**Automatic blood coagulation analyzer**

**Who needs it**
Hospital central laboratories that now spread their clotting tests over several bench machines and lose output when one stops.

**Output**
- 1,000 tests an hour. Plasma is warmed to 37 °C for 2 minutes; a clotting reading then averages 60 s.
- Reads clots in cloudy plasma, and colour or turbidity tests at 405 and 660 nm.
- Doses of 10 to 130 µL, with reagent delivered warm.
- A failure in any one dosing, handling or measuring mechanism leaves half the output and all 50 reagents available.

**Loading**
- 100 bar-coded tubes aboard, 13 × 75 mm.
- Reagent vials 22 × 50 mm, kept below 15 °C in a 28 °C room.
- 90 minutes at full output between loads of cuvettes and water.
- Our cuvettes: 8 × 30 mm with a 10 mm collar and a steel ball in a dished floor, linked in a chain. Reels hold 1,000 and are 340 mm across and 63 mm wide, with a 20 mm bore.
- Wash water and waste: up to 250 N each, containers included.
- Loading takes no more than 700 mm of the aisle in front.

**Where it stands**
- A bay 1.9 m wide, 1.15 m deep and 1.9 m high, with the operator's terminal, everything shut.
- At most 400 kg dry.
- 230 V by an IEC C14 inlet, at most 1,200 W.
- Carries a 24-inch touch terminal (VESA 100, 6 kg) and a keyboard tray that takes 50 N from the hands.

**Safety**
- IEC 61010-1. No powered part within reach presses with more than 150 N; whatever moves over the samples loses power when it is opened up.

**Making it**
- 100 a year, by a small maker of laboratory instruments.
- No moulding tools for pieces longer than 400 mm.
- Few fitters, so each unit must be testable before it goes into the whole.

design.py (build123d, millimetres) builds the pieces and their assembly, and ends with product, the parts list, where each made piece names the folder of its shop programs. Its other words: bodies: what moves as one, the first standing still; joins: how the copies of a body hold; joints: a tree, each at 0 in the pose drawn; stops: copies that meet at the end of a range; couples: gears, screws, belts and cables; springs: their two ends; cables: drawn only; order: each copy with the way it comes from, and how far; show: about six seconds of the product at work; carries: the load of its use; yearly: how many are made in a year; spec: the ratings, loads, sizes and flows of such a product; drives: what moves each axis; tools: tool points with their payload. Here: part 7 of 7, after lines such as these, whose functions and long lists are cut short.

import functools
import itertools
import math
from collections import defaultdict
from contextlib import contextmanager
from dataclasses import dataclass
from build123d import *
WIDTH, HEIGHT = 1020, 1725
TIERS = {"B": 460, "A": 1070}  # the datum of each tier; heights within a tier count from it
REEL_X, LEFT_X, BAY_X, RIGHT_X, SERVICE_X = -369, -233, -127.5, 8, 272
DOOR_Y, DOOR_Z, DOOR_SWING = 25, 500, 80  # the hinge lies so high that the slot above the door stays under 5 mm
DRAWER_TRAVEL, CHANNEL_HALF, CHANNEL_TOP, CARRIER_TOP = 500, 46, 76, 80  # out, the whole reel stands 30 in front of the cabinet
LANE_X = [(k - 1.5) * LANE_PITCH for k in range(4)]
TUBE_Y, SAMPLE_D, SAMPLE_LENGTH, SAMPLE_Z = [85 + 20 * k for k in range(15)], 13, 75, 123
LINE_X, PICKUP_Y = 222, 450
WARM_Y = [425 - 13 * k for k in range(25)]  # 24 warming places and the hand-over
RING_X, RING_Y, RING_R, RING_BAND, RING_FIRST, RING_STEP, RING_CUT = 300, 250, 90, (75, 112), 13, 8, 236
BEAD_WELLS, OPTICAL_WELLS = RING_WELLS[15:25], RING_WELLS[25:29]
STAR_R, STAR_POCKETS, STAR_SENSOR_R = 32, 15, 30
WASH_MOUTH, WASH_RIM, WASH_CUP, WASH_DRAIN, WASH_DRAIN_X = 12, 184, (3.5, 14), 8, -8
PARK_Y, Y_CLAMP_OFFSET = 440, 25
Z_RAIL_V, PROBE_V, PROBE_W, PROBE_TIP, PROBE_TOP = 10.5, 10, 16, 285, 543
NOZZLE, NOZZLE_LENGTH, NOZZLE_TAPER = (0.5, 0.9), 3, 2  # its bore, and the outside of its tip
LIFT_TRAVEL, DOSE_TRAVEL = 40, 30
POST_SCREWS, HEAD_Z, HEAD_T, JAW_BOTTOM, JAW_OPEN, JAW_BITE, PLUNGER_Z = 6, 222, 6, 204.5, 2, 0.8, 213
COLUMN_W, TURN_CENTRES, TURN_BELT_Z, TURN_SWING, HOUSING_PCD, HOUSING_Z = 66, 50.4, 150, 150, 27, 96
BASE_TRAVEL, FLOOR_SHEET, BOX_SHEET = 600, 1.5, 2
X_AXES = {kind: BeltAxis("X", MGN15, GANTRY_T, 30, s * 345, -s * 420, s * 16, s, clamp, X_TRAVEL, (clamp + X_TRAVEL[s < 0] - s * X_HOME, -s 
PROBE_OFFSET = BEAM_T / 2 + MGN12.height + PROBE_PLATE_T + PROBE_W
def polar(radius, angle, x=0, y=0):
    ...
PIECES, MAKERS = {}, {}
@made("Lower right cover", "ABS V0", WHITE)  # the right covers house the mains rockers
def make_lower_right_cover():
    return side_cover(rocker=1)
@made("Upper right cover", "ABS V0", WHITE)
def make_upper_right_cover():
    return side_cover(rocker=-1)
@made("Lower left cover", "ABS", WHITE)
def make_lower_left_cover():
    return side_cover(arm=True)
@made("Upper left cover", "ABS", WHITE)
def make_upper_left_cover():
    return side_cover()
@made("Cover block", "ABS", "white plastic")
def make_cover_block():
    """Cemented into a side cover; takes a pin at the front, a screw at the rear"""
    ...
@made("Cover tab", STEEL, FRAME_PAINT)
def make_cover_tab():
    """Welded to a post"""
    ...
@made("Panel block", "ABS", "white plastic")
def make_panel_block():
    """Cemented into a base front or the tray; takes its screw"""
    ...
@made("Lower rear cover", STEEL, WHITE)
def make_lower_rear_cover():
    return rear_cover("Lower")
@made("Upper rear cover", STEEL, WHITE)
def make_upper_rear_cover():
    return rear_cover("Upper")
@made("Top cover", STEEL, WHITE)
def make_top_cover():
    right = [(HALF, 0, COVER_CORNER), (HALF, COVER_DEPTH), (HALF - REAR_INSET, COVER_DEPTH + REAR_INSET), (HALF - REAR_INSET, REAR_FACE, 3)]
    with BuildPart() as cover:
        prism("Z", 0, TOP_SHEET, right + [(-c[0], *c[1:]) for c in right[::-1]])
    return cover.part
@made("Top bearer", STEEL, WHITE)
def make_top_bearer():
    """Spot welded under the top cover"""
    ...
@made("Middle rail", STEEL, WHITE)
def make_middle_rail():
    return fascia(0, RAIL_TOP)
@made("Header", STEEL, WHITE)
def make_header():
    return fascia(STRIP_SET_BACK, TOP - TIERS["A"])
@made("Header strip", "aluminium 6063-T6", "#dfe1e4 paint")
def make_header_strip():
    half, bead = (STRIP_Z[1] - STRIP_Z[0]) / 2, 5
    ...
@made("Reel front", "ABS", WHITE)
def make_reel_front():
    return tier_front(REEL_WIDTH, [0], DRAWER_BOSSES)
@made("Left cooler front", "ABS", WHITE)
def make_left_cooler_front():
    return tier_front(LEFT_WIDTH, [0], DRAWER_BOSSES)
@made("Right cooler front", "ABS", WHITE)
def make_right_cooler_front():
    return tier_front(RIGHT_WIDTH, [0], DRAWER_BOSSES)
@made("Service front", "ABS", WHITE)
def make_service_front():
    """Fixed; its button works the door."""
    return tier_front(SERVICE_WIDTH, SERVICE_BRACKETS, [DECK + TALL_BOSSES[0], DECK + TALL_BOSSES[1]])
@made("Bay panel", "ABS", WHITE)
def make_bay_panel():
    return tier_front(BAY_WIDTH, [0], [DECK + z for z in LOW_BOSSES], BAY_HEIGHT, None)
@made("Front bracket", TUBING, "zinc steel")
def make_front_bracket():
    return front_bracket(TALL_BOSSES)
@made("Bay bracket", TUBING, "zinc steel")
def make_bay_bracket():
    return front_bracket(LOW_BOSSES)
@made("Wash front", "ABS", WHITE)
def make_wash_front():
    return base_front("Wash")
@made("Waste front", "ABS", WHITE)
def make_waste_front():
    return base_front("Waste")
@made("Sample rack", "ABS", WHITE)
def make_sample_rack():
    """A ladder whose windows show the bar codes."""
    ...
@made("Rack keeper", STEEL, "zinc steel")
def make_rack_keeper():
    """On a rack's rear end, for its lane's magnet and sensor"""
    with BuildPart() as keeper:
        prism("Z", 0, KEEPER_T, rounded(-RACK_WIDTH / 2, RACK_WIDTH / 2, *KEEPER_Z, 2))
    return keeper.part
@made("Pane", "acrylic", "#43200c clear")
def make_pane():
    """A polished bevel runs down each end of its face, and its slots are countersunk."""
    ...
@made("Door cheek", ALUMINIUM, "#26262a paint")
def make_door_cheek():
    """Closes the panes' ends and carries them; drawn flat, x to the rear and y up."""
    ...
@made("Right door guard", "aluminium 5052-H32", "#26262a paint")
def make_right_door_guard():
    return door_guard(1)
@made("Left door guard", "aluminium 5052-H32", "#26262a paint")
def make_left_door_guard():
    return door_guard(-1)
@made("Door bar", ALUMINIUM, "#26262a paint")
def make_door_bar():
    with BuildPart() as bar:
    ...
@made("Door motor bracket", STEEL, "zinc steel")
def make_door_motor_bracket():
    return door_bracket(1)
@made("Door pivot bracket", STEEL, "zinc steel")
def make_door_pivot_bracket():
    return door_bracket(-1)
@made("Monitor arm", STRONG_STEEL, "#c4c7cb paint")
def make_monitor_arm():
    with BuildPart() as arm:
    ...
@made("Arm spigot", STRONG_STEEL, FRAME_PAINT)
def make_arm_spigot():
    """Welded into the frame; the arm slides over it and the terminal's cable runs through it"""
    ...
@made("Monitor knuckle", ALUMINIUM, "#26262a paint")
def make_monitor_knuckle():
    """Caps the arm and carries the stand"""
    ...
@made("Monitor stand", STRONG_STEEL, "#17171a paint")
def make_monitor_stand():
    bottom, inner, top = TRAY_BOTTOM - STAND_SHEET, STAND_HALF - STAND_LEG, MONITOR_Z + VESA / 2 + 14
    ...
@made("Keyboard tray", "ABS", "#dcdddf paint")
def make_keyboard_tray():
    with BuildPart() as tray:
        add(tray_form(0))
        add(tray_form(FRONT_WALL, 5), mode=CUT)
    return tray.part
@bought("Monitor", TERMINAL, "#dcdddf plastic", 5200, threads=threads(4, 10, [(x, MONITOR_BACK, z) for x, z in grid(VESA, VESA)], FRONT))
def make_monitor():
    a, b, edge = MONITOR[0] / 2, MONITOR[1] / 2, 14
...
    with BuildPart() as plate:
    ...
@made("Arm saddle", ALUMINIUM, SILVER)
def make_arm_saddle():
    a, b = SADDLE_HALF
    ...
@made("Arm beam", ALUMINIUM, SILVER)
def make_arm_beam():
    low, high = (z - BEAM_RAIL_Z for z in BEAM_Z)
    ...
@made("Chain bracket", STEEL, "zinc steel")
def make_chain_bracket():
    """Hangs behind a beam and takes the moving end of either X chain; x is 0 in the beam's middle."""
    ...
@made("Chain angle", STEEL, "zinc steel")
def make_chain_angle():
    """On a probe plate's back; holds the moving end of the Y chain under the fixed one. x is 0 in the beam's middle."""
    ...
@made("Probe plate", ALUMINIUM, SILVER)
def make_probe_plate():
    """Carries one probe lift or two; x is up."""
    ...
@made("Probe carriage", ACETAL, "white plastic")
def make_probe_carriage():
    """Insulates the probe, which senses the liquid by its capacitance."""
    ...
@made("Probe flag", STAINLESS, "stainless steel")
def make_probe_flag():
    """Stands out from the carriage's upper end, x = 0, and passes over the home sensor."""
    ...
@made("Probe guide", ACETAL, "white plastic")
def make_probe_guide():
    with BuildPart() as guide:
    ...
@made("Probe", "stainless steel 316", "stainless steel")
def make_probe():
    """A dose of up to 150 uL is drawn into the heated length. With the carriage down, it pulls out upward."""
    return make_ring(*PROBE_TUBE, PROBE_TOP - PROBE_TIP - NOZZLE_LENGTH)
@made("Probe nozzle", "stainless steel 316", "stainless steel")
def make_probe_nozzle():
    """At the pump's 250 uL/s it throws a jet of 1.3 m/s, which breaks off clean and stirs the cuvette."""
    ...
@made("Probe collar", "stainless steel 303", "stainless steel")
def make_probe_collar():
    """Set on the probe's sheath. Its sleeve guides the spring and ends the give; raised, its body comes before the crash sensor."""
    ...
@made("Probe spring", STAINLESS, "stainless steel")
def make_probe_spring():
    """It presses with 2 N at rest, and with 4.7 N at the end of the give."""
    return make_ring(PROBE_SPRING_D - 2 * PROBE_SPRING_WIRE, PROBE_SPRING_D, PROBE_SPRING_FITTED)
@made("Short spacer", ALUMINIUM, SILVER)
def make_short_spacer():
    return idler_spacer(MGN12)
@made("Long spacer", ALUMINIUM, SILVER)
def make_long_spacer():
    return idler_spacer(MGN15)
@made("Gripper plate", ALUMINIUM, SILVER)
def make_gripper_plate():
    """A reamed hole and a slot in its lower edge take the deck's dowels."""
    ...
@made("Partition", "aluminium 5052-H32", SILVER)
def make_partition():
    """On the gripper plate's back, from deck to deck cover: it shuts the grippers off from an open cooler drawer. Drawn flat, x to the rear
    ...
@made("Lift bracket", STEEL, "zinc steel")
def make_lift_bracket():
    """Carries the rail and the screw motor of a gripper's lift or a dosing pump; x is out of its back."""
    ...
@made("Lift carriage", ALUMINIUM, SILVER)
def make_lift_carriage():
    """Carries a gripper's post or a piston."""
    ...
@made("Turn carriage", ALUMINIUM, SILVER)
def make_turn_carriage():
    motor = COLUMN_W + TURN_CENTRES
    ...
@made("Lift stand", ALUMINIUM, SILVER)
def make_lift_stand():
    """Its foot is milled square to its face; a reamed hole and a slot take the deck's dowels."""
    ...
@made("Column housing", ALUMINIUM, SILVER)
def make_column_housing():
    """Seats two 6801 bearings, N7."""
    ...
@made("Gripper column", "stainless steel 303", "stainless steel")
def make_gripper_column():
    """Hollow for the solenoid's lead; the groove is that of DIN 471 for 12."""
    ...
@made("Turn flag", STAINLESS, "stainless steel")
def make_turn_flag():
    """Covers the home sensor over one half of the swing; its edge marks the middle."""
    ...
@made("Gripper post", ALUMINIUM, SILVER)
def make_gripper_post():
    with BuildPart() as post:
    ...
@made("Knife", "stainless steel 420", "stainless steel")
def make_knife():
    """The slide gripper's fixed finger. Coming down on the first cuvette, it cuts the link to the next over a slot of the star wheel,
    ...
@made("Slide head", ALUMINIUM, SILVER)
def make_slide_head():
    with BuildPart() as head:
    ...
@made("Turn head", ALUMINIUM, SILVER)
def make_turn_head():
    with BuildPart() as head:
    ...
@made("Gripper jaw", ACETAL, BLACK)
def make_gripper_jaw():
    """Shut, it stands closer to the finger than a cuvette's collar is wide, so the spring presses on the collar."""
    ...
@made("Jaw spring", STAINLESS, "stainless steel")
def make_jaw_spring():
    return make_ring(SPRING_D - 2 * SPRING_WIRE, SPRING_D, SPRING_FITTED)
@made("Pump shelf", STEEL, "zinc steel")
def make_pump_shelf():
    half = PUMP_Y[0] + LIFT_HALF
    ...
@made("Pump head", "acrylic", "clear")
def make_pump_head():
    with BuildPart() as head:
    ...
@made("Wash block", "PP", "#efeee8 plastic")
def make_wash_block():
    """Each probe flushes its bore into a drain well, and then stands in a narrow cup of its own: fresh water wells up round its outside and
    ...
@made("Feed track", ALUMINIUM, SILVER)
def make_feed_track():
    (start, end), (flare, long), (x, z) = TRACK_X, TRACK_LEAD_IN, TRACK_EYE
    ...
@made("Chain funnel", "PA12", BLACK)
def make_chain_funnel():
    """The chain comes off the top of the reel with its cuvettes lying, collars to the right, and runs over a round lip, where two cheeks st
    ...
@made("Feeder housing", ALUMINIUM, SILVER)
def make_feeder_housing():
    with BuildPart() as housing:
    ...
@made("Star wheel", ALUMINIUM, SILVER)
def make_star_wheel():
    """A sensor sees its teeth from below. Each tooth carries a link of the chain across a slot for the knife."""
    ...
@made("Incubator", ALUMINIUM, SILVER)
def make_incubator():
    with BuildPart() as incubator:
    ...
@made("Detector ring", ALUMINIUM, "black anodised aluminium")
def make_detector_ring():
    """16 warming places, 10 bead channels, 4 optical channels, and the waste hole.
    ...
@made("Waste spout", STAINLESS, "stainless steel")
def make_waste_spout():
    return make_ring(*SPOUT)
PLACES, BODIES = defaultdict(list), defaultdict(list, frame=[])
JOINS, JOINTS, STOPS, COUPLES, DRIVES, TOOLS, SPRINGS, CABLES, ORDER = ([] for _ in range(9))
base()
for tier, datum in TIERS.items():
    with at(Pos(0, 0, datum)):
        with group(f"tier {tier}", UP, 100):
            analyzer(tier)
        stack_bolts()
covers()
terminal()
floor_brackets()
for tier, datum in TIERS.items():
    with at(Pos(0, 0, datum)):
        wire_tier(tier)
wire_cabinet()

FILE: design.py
def copies(piece):
    return [place * MAKERS[piece]() for place in PLACES[piece]]


if __name__ == "__main__":
    assembly = Compound(children=[
        *copies("Lower right cover"),  # Lower right cover
        *copies("Upper right cover"),  # Upper right cover
        *copies("Lower left cover"),  # Lower left cover
        *copies("Upper left cover"),  # Upper left cover
        *copies("Cover block"),  # Cover block
        *copies("Cover tab"),  # Cover tab
        *copies("Panel block"),  # Panel block
        *copies("Lower rear cover"),  # Lower rear cover
        *copies("Upper rear cover"),  # Upper rear cover
        *copies("Top cover"),  # Top cover
        *copies("Top bearer"),  # Top bearer
        *copies("Middle rail"),  # Middle rail
        *copies("Header"),  # Header
        *copies("Header strip"),  # Header strip
        *copies("Reel front"),  # Reel front
        *copies("Left cooler front"),  # Left cooler front
        *copies("Right cooler front"),  # Right cooler front
        *copies("Service front"),  # Service front
        *copies("Bay panel"),  # Bay panel
        *copies("Front bracket"),  # Front bracket
        *copies("Bay bracket"),  # Bay bracket
        *copies("Wash front"),  # Wash front
        *copies("Waste front"),  # Waste front
        *copies("Sample rack"),  # Sample rack
        *copies("Rack keeper"),  # Rack keeper
        *copies("Pane"),  # Pane
        *copies("Door cheek"),  # Door cheek
        *copies("Right door guard"),  # Right door guard
        *copies("Left door guard"),  # Left door guard
        *copies("Door bar"),  # Door bar
        *copies("Door motor bracket"),  # Door motor bracket
        *copies("Door pivot bracket"),  # Door pivot bracket
        *copies("Monitor arm"),  # Monitor arm
        *copies("Arm spigot"),  # Arm spigot
        *copies("Monitor knuckle"),  # Monitor knuckle
        *copies("Monitor stand"),  # Monitor stand
        *copies("Keyboard tray"),  # Keyboard tray
        *copies("Monitor"),  # Monitor
        *copies("Screen"),  # Screen
        *copies("Keyboard"),  # Keyboard
        *copies("Mouse"),  # Mouse
        *copies("Button"),  # Button
        *copies("Button cap"),  # Button cap
        *copies("Button nut"),  # Button nut
        *copies("Rocker switch"),  # Rocker switch
        *copies("Rocker"),  # Rocker
        *copies("Foot"),  # Foot
        *copies("Foot bush"),  # Foot bush
        *copies("Floor bracket"),  # Floor bracket
        *copies("Side rail"),  # Side rail
        *copies("Crush sleeve"),  # Crush sleeve
        *copies("Sill"),  # Sill
        *copies("Cross rail"),  # Cross rail
        *copies("Foot rail"),  # Foot rail
        *copies("Gantry tie"),  # Gantry tie
        *copies("Base post"),  # Base post
        *copies("Front post"),  # Front post
        *copies("Middle post"),  # Middle post
        *copies("Rear post"),  # Rear post
        *copies("Arm bearer"),  # Arm bearer
        *copies("Nut M4"),  # Nut M4
        *copies("Nut M8"),  # Nut M8
        *copies("Weld nut M8"),  # Weld nut M8
        *copies("Lock nut M16"),  # Lock nut M16
        *copies("Lock nut M6"),  # Lock nut M6
        *copies("Clinch nut M3"),  # Clinch nut M3
        *copies("Clinch nut M4"),  # Clinch nut M4
        *copies("Weld bush M4"),  # Weld bush M4
        *copies("Weld bush M5"),  # Weld bush M5
        *copies("Lock washer"),  # Lock washer
        *copies("Standoff"),  # Standoff
        *copies("Bearing inner ring"),  # Bearing inner ring
        *copies("Bearing outer ring"),  # Bearing outer ring
        *copies("Board spacer"),  # Board spacer
        *copies("Pick-up coil"),  # Pick-up coil
        *copies("Probe heater"),  # Probe heater
        *copies("Washer M4"),  # Washer M4
        *copies("Reel brake"),  # Reel brake
        *copies("Sensor spacer 2"),  # Sensor spacer 2
        *copies("Sensor spacer 5"),  # Sensor spacer 5
        *copies("Sensor spacer 8"),  # Sensor spacer 8
        *copies("Coil"),  # Coil
        *copies("Circlip"),  # Circlip
        *copies("Tapping screw"),  # Tapping screw
        *copies("Door pin"),  # Door pin
        *copies("Dowel"),  # Dowel
        *copies("Door bush"),  # Door bush
        *copies("Piston seal"),  # Piston seal
        *copies("Valve seal"),  # Valve seal
        *copies("Head grommet"),  # Head grommet
        *copies("Guard grommet"),  # Guard grommet
        *copies("Carrier grommet"),  # Carrier grommet
        *copies("Deck grommet"),  # Deck grommet
        *copies("Wall grommet"),  # Wall grommet
        *copies("Liner cord grip"),  # Liner cord grip
        *copies("Knuckle cord grip"),  # Knuckle cord grip
        *copies("X rail"),  # X rail
        *copies("Y rail"),  # Y rail
        *copies("Z rail"),  # Z rail
        *copies("Gripper rail"),  # Gripper rail
        *copies("Lift rail"),  # Lift rail
        *copies("Pump rail"),  # Pump rail
        *copies("MGN9H block"),  # MGN9H block
        *copies("MGN12H block"),  # MGN12H block
        *copies("MGN15H block"),  # MGN15H block
        *copies("Drawer slide outer"),  # Drawer slide outer
        *copies("Drawer slide inner"),  # Drawer slide inner
        *copies("Base slide outer"),  # Base slide outer
        *copies("Base slide inner"),  # Base slide inner
        *copies("Motor 42"),  # Motor 42
        *copies("Motor 42 shaft"),  # Motor 42 shaft
        *copies("Encoder motor 42"),  # Encoder motor 42
        *copies("Encoder motor 42 shaft"),  # Encoder motor 42 shaft
        *copies("Encoder motor 57"),  # Encoder motor 57
        *copies("Encoder motor 57 shaft"),  # Encoder motor 57 shaft
        *copies("Screw motor"),  # Screw motor
        *copies("Screw motor shaft"),  # Screw motor shaft
        *copies("Lift motor"),  # Lift motor
        *copies("Lift motor shaft"),  # Lift motor shaft
        *copies("Lead nut"),  # Lead nut
        *copies("Lift nut"),  # Lift nut
        *copies("Door gearmotor"),  # Door gearmotor
        *copies("Door gearmotor shaft"),  # Door gearmotor shaft
        *copies("Reel gearmotor"),  # Reel gearmotor
        *copies("Reel gearmotor shaft"),  # Reel gearmotor shaft
        *copies("Pulley 20"),  # Pulley 20
        *copies("Pulley 30"),  # Pulley 30
        *copies("Pulley 60"),  # Pulley 60
        *copies("Idler 20"),  # Idler 20
        *copies("Idler 20 axle"),  # Idler 20 axle
        *copies("Idler 30"),  # Idler 30
        *copies("Idler 30 axle"),  # Idler 30 axle
        *copies("Drawer belt"),  # Drawer belt
        *copies("X belt"),  # X belt
        *copies("Y belt"),  # Y belt
        *copies("Z belt"),  # Z belt
        *copies("Gripper belt"),  # Gripper belt
        *copies("Turn belt"),  # Turn belt
        *copies("Buffer 9"),  # Buffer 9
        *copies("Stop pin 9"),  # Stop pin 9
        *copies("Stop pin 12"),  # Stop pin 12
        *copies("Home sensor"),  # Home sensor
        *copies("Cuvette sensor"),  # Cuvette sensor
        *copies("Bin sensor"),  # Bin sensor
        *copies("Barrel sensor"),  # Barrel sensor
        *copies("Door switch"),  # Door switch
        *copies("Door magnet"),  # Door magnet
        *copies("Rack magnet"),  # Rack magnet
        *copies("Thermistor"),  # Thermistor
        *copies("Chain end"),  # Chain end
        *copies("Solenoid"),  # Solenoid
        *copies("Plunger"),  # Plunger
        *copies("Heat sink"),  # Heat sink
        *copies("Cooler fan"),  # Cooler fan
        *copies("Cabinet fan"),  # Cabinet fan
        *copies("Peltier module"),  # Peltier module
        *copies("Heater foil"),  # Heater foil
        *copies("Arm bumper"),  # Arm bumper
        *copies("Leak sensor"),  # Leak sensor
        *copies("Ring heater"),  # Ring heater
        *copies("Optical lamp"),  # Optical lamp
        *copies("Photodiode"),  # Photodiode
        *copies("Scanner"),  # Scanner
        *copies("Scanner mirror"),  # Scanner mirror
        *copies("Motion supply"),  # Motion supply
        *copies("Cooling supply"),  # Cooling supply
        *copies("Base supply"),  # Base supply
        *copies("Mains inlet"),  # Mains inlet
        *copies("Liquid pump"),  # Liquid pump
        *copies("Condensate pump"),  # Condensate pump
        *copies("Valve"),  # Valve
        *copies("Piston"),  # Piston
        *copies("Piston bush"),  # Piston bush
        *copies("Hose barb"),  # Hose barb
        *copies("Reel knob"),  # Reel knob
        *copies("Cuvette reel"),  # Cuvette reel
        *copies("Cuvette"),  # Cuvette
        *copies("Cuvette ball"),  # Cuvette ball
        *copies("Sample tube"),  # Sample tube
        *copies("Reagent vial"),  # Reagent vial
        *copies("Tank"),  # Tank
        *copies("Wash tank"),  # Wash tank
        *copies("Cuvette bin"),  # Cuvette bin
        *copies("Base floor"),  # Base floor
        *copies("Drawer trough"),  # Drawer trough
        *copies("Drawer box"),  # Drawer box
        *copies("Drawer head"),  # Drawer head
        *copies("Drawer tail"),  # Drawer tail
        *copies("Drawer flag"),  # Drawer flag
        *copies("Drawer motor plate"),  # Drawer motor plate
        *copies("Pinion guard"),  # Pinion guard
        *copies("Pinion"),  # Pinion
        *copies("Drawer rack"),  # Drawer rack
        *copies("Deck plate"),  # Deck plate
        *copies("Deck cover"),  # Deck cover
        *copies("Cover post"),  # Cover post
        *copies("Insulating post"),  # Insulating post
        *copies("Low post"),  # Low post
        *copies("Air duct"),  # Air duct
        *copies("Drip tray"),  # Drip tray
        *copies("Pump tray"),  # Pump tray
        *copies("Splash wall"),  # Splash wall
        *copies("Board guard"),  # Board guard
        *copies("Lane post"),  # Lane post
        *copies("Liner"),  # Liner
        *copies("Back wall"),  # Back wall
        *copies("Chain trough"),  # Chain trough
        *copies("Motion board"),  # Motion board
        *copies("Control board"),  # Control board
        *copies("Detector board"),  # Detector board
        *copies("Level board"),  # Level board
        *copies("Drawer channel"),  # Drawer channel
        *copies("Drawer carrier"),  # Drawer carrier
        *copies("Idler bracket"),  # Idler bracket
        *copies("Belt clamp"),  # Belt clamp
        *copies("Reel stand"),  # Reel stand
        *copies("Reel spindle"),  # Reel spindle
        *copies("Left cooler block"),  # Left cooler block
        *copies("Right cooler block"),  # Right cooler block
        *copies("Left cooler pan"),  # Left cooler pan
        *copies("Right cooler pan"),  # Right cooler pan
        *copies("Left cooler mat"),  # Left cooler mat
        *copies("Right cooler mat"),  # Right cooler mat
        *copies("Left cooler lid"),  # Left cooler lid
        *copies("Right cooler lid"),  # Right cooler lid
        *copies("Left cooler wrap"),  # Left cooler wrap
        *copies("Right cooler wrap"),  # Right cooler wrap
        *copies("Lane plate"),  # Lane plate
        *copies("Lock bar"),  # Lock bar
        *copies("Gantry plate"),  # Gantry plate
        *copies("Arm saddle"),  # Arm saddle
        *copies("Arm beam"),  # Arm beam
        *copies("Chain bracket"),  # Chain bracket
        *copies("Chain angle"),  # Chain angle
        *copies("Probe plate"),  # Probe plate
        *copies("Probe carriage"),  # Probe carriage
        *copies("Probe flag"),  # Probe flag
        *copies("Probe guide"),  # Probe guide
        *copies("Probe"),  # Probe
        *copies("Probe nozzle"),  # Probe nozzle
        *copies("Probe collar"),  # Probe collar
        *copies("Probe spring"),  # Probe spring
        *copies("Short spacer"),  # Short spacer
        *copies("Long spacer"),  # Long spacer
        *copies("Gripper plate"),  # Gripper plate
        *copies("Partition"),  # Partition
        *copies("Lift bracket"),  # Lift bracket
        *copies("Lift carriage"),  # Lift carriage
        *copies("Turn carriage"),  # Turn carriage
        *copies("Lift stand"),  # Lift stand
        *copies("Column housing"),  # Column housing
        *copies("Gripper column"),  # Gripper column
        *copies("Turn flag"),  # Turn flag
        *copies("Gripper post"),  # Gripper post
        *copies("Knife"),  # Knife
        *copies("Slide head"),  # Slide head
        *copies("Turn head"),  # Turn head
        *copies("Gripper jaw"),  # Gripper jaw
        *copies("Jaw spring"),  # Jaw spring
        *copies("Pump shelf"),  # Pump shelf
        *copies("Pump head"),  # Pump head
        *copies("Wash block"),  # Wash block
        *copies("Feed track"),  # Feed track
        *copies("Chain funnel"),  # Chain funnel
        *copies("Feeder housing"),  # Feeder housing
        *copies("Star wheel"),  # Star wheel
        *copies("Incubator"),  # Incubator
        *copies("Detector ring"),  # Detector ring
        *copies("Waste spout"),  # Waste spout
        *copies("Button screw M3x6"),  # Button screw M3x6
        *copies("Button screw M3x8"),  # Button screw M3x8
        *copies("Button screw M3x10"),  # Button screw M3x10
        *copies("Button screw M3x12"),  # Button screw M3x12
        *copies("Button screw M3x16"),  # Button screw M3x16
        *copies("Button screw M3x20"),  # Button screw M3x20
        *copies("Button screw M4x6"),  # Button screw M4x6
        *copies("Button screw M4x8"),  # Button screw M4x8
        *copies("Button screw M4x10"),  # Button screw M4x10
        *copies("Button screw M4x12"),  # Button screw M4x12
        *copies("Button screw M4x16"),  # Button screw M4x16
        *copies("Button screw M4x20"),  # Button screw M4x20
        *copies("Button screw M4x25"),  # Button screw M4x25
        *copies("Button screw M4x30"),  # Button screw M4x30
        *copies("Button screw M5x8"),  # Button screw M5x8
        *copies("Button screw M5x10"),  # Button screw M5x10
        *copies("Button screw M5x16"),  # Button screw M5x16
        *copies("Cap screw M3x6"),  # Cap screw M3x6
        *copies("Cap screw M3x8"),  # Cap screw M3x8
        *copies("Cap screw M3x10"),  # Cap screw M3x10
        *copies("Cap screw M3x12"),  # Cap screw M3x12
        *copies("Cap screw M3x16"),  # Cap screw M3x16
        *copies("Cap screw M3x35"),  # Cap screw M3x35
        *copies("Cap screw M4x12"),  # Cap screw M4x12
        *copies("Cap screw M4x16"),  # Cap screw M4x16
        *copies("Cap screw M4x20"),  # Cap screw M4x20
        *copies("Cap screw M4x25"),  # Cap screw M4x25
        *copies("Cap screw M4x40"),  # Cap screw M4x40
        *copies("Cap screw M5x16"),  # Cap screw M5x16
        *copies("Cap screw M6x35"),  # Cap screw M6x35
        *copies("Cap screw M6x50"),  # Cap screw M6x50
        *copies("Cap screw M8x40"),  # Cap screw M8x40
        *copies("Cap screw M8x70"),  # Cap screw M8x70
        *copies("Countersunk screw M3x8"),  # Countersunk screw M3x8
        *copies("Countersunk screw M3x10"),  # Countersunk screw M3x10
        *copies("Set screw M3x4"),  # Set screw M3x4
        *copies("Set screw M3x5"),  # Set screw M3x5
        *copies("Set screw M3x6"),  # Set screw M3x6
        *copies("Set screw M3x8"),  # Set screw M3x8
        *copies("Set screw M4x6"),  # Set screw M4x6
        *copies("Set screw M4x20"),  # Set screw M4x20
        *copies("Set screw M5x20"),  # Set screw M5x20
    ])


def both(moves):
    return {f"{tier} {name}": value for tier in TIERS for name, value in moves.items()}


def over(arm, side, x, y):
    """Brings a probe over a place."""
    return {f"{arm} x": round(x - X_AXES[arm].clamp - PROBE_OFFSET, 1), f"{arm} y": round(y - PARK_Y + side * PROBE_V, 1)}


def dip(depth, dose):
    return {**{f"{arm} {probe}": depth for arm, probe in (("sample", "z"), ("reagent", "z1"))}, "pump 1": dose, "pump 3": dose}


FIRST_VIAL = cooler_wells("Right")[2]
SHOW = [
    ({**over("sample", 1, BAY_X + LANE_X[0], TUBE_Y[2]), **over("reagent", 1, RIGHT_X + FIRST_VIAL[0] + 3, FIRST_VIAL[1]), "slide lift": LIFT_TRAVEL, "turn lift": LIFT_TRAVEL, "pump 1": DOSE_TRAVEL, "pump 2": DOSE_TRAVEL, "pump 3": DOSE_TRAVEL}, 0.9),
    ({"sample z": -158, "reagent z1": -150, "gripper slide": WARM_Y[-1] - PICKUP_Y, "gripper turn": TURN_SWING, "cuvette feed": 720 / STAR_POCKETS}, 0.7),
    ({**dip(0, 0), "slide jaw": JAW_OPEN, "turn jaw": JAW_OPEN}, 0.6),
    ({**over("sample", 1, LINE_X, WARM_Y[14]), **over("reagent", 1, *polar(RING_R, BEAD_WELLS[5], RING_X, RING_Y)), "slide jaw": 0, "turn jaw": 0}, 0.7),
    (dip(-90, DOSE_TRAVEL), 0.4),
    ({"sample z": 0, "reagent z1": 0, "gripper slide": 0, "gripper turn": 0}, 0.5),
    ({"sample x": 0, "sample y": 0, "reagent x": 0, "reagent y": 0, "slide lift": 0, "turn lift": 0}, 0.5),
    (dict.fromkeys(("sample z", "reagent z1", "reagent z2"), WASH_RIM - WASH_CUP[1] + 2 - PROBE_TIP), 0.4),
    ({"sample z": 0, "reagent z1": 0, "reagent z2": 0}, 0.4),
    ({"door": DOOR_SWING}, 0.7),
    ({"reel drawer": -DRAWER_TRAVEL, "left cooler": -DRAWER_TRAVEL, "right cooler": -DRAWER_TRAVEL, "reel spindle": -180, "rack 2": -250}, 1),
]

product = {
    "name": "Two-tier automatic blood coagulation analyzer",
    "yearly": 100,
    "pieces": {name: entry for name, entry in PIECES.items() if PLACES[name]},
    "bodies": dict(BODIES),
    "joins": JOINS,
    "joints": JOINTS,
    "stops": STOPS,
    "couples": COUPLES,
    "drives": DRIVES,
    "tools": TOOLS,
    "springs": SPRINGS,
    # The electrics:
    # 230 V, 2.5 A a tier: fused inlet with the two-pole main switch -> the tier's two-pole rocker, which cuts all of its drives -> motion supply -> cooling supply (MAINS, FEED).
    #   The base supply (0.7 A) lies behind the main switch. Earth goes from the inlet to a stud in the base floor, on to one in each deck, back wall and rear cover,
    #   and to the earth terminal of each supply (EARTH). The frames are bonded through the decks' screws. No mains goes into the monitor arm.
    # 24 V, 6.3 A: base supply -> the terminal alone (FEED).
    # 24 V, 14.6 A: motion supply -> control board (FEED) -> the motion board of drawers and pumps and the detector board, and by two relays in series and
    #   a soft start the two motion boards of arms and grippers (FEED, with the CAN pair). Each contact of the door switch holds one relay; the controller
    #   reads both contacts and both relays, and keeps the arms off if they disagree.
    #   Each control board also feeds the base's motion board, through a 3 A fuse and a diode (FEED, with the CAN pair): either tier runs alone and knows
    #   whether the waste drawer is shut, and with both rockers off no drive has power.
    # 12 V, 16 A: cooling supply -> control board (FEED). Each feed, output and input of the control board has a fuse, and so have each motion board's sensors.
    # Motion boards, six 2 A drivers each: 3 drawer, 2 X, 2 Y, 3 probe, 2 lift, slide, turn, feed and 3 pump motors, X, Y and feed with encoders (MOTOR);
    #   18 home sensors (SIGNAL). In the base: 2 drawer motors with encoders, 2 home sensors, 2 buttons and the bin sensor; a base drawer shuts its last 100 mm
    #   at a third of its current, and opens again if it lags. No axis has a brake; a suppressor diode on each board takes what a motor feeds back with the supply cut.
    # Control board, 12 V outputs: 4 Peltier modules at 2.5 A, 2 cooler fans at 0.4 A with the cold blocks' thermistors (TWIN). 24 V outputs: 4 heaters at 0.8 A
    #   with their thermistors, 3 valves, 4 pumps, cabinet fan (SIGNAL), the reel's gearmotor, 2 jaw solenoids, 4 rack magnets (TWIN); an H bridge for the door motor,
    #   and its potentiometer (DOOR_LEAD). Inputs: 4 buttons, door switch, scanner, 4 lane sensors, 3 leak sensors, one pole of each tank's float, 4 cuvette sensors (THIN),
    #   and 3 level boards, each of which feeds its probe's heater (SIGNAL, PROBE_LEAD) and shares its plug and its stop line with that probe's crash sensor (THIN).
    #   A probe goes down only into a rack that is home and held, a cooler that is shut, or a well where a gripper was seen to leave a cuvette; a leak or a float
    #   stops the wash pump; an empty track, a cuvette that stays in the waste hole, a full bin or 1600 cuvettes since it was emptied stops the feed.
    # Detector board: 20 drive coils at 12 V 33 mA, one of each channel at a time; 10 pick-ups, 4 two-colour lamps, COIL_LEAD).
    #   One RS-485 line runs from the terminal to tier A and on to B (NETWORK).
    # Water: wash tank -> wash pump -> each valve (PRESSURE_HOSE) -> its probe -> wash block -> that block's drain pump -> waste tank. With its valve shut, each piston
    #   doses through the probe's tube. Condensate: each cooler's gutters -> one tube of the condensate pump, which runs a minute in each hour -> waste tank.
    "cables": CABLES,
    "order": ORDER,
    "show": [{"move": {**both(moves), **({"wash drawer": -BASE_TRAVEL, "waste drawer": -BASE_TRAVEL} if "reel drawer" in moves else {})}, "seconds": seconds} for moves, seconds in SHOW],
    "carries": [{"on": ["Drawer box-1"], "newtons": 250}, {"on": ["Drawer box-2"], "newtons": 250}, {"on": ["Right cooler block-1"], "newtons": 30}, {"on": ["Keyboard tray-1"], "newtons": 50}],
    "spec": {
        "size": [None, None, HEIGHT],
        "grams": 300000,
        "volts": 230,
        "watts": 1200,
        "hot": {f"{piece}-{k + 1}": 37 for piece in ("Heater foil", "Ring heater", "Probe heater") for k in range(len(PLACES[piece]))},
        "mates": [["Monitor stand-1", "VESA 100"]],
        "flows": [{"of": "water", "bar": 2, "in": tuple(place.position + (0, 0, PROBE_TOP - PROBE_TIP - 1)), "out": tuple(place.position + (0, 0, 1)), "bore": NOZZLE[0]} for place in PLACES["Probe nozzle"][:1]],
    },
}
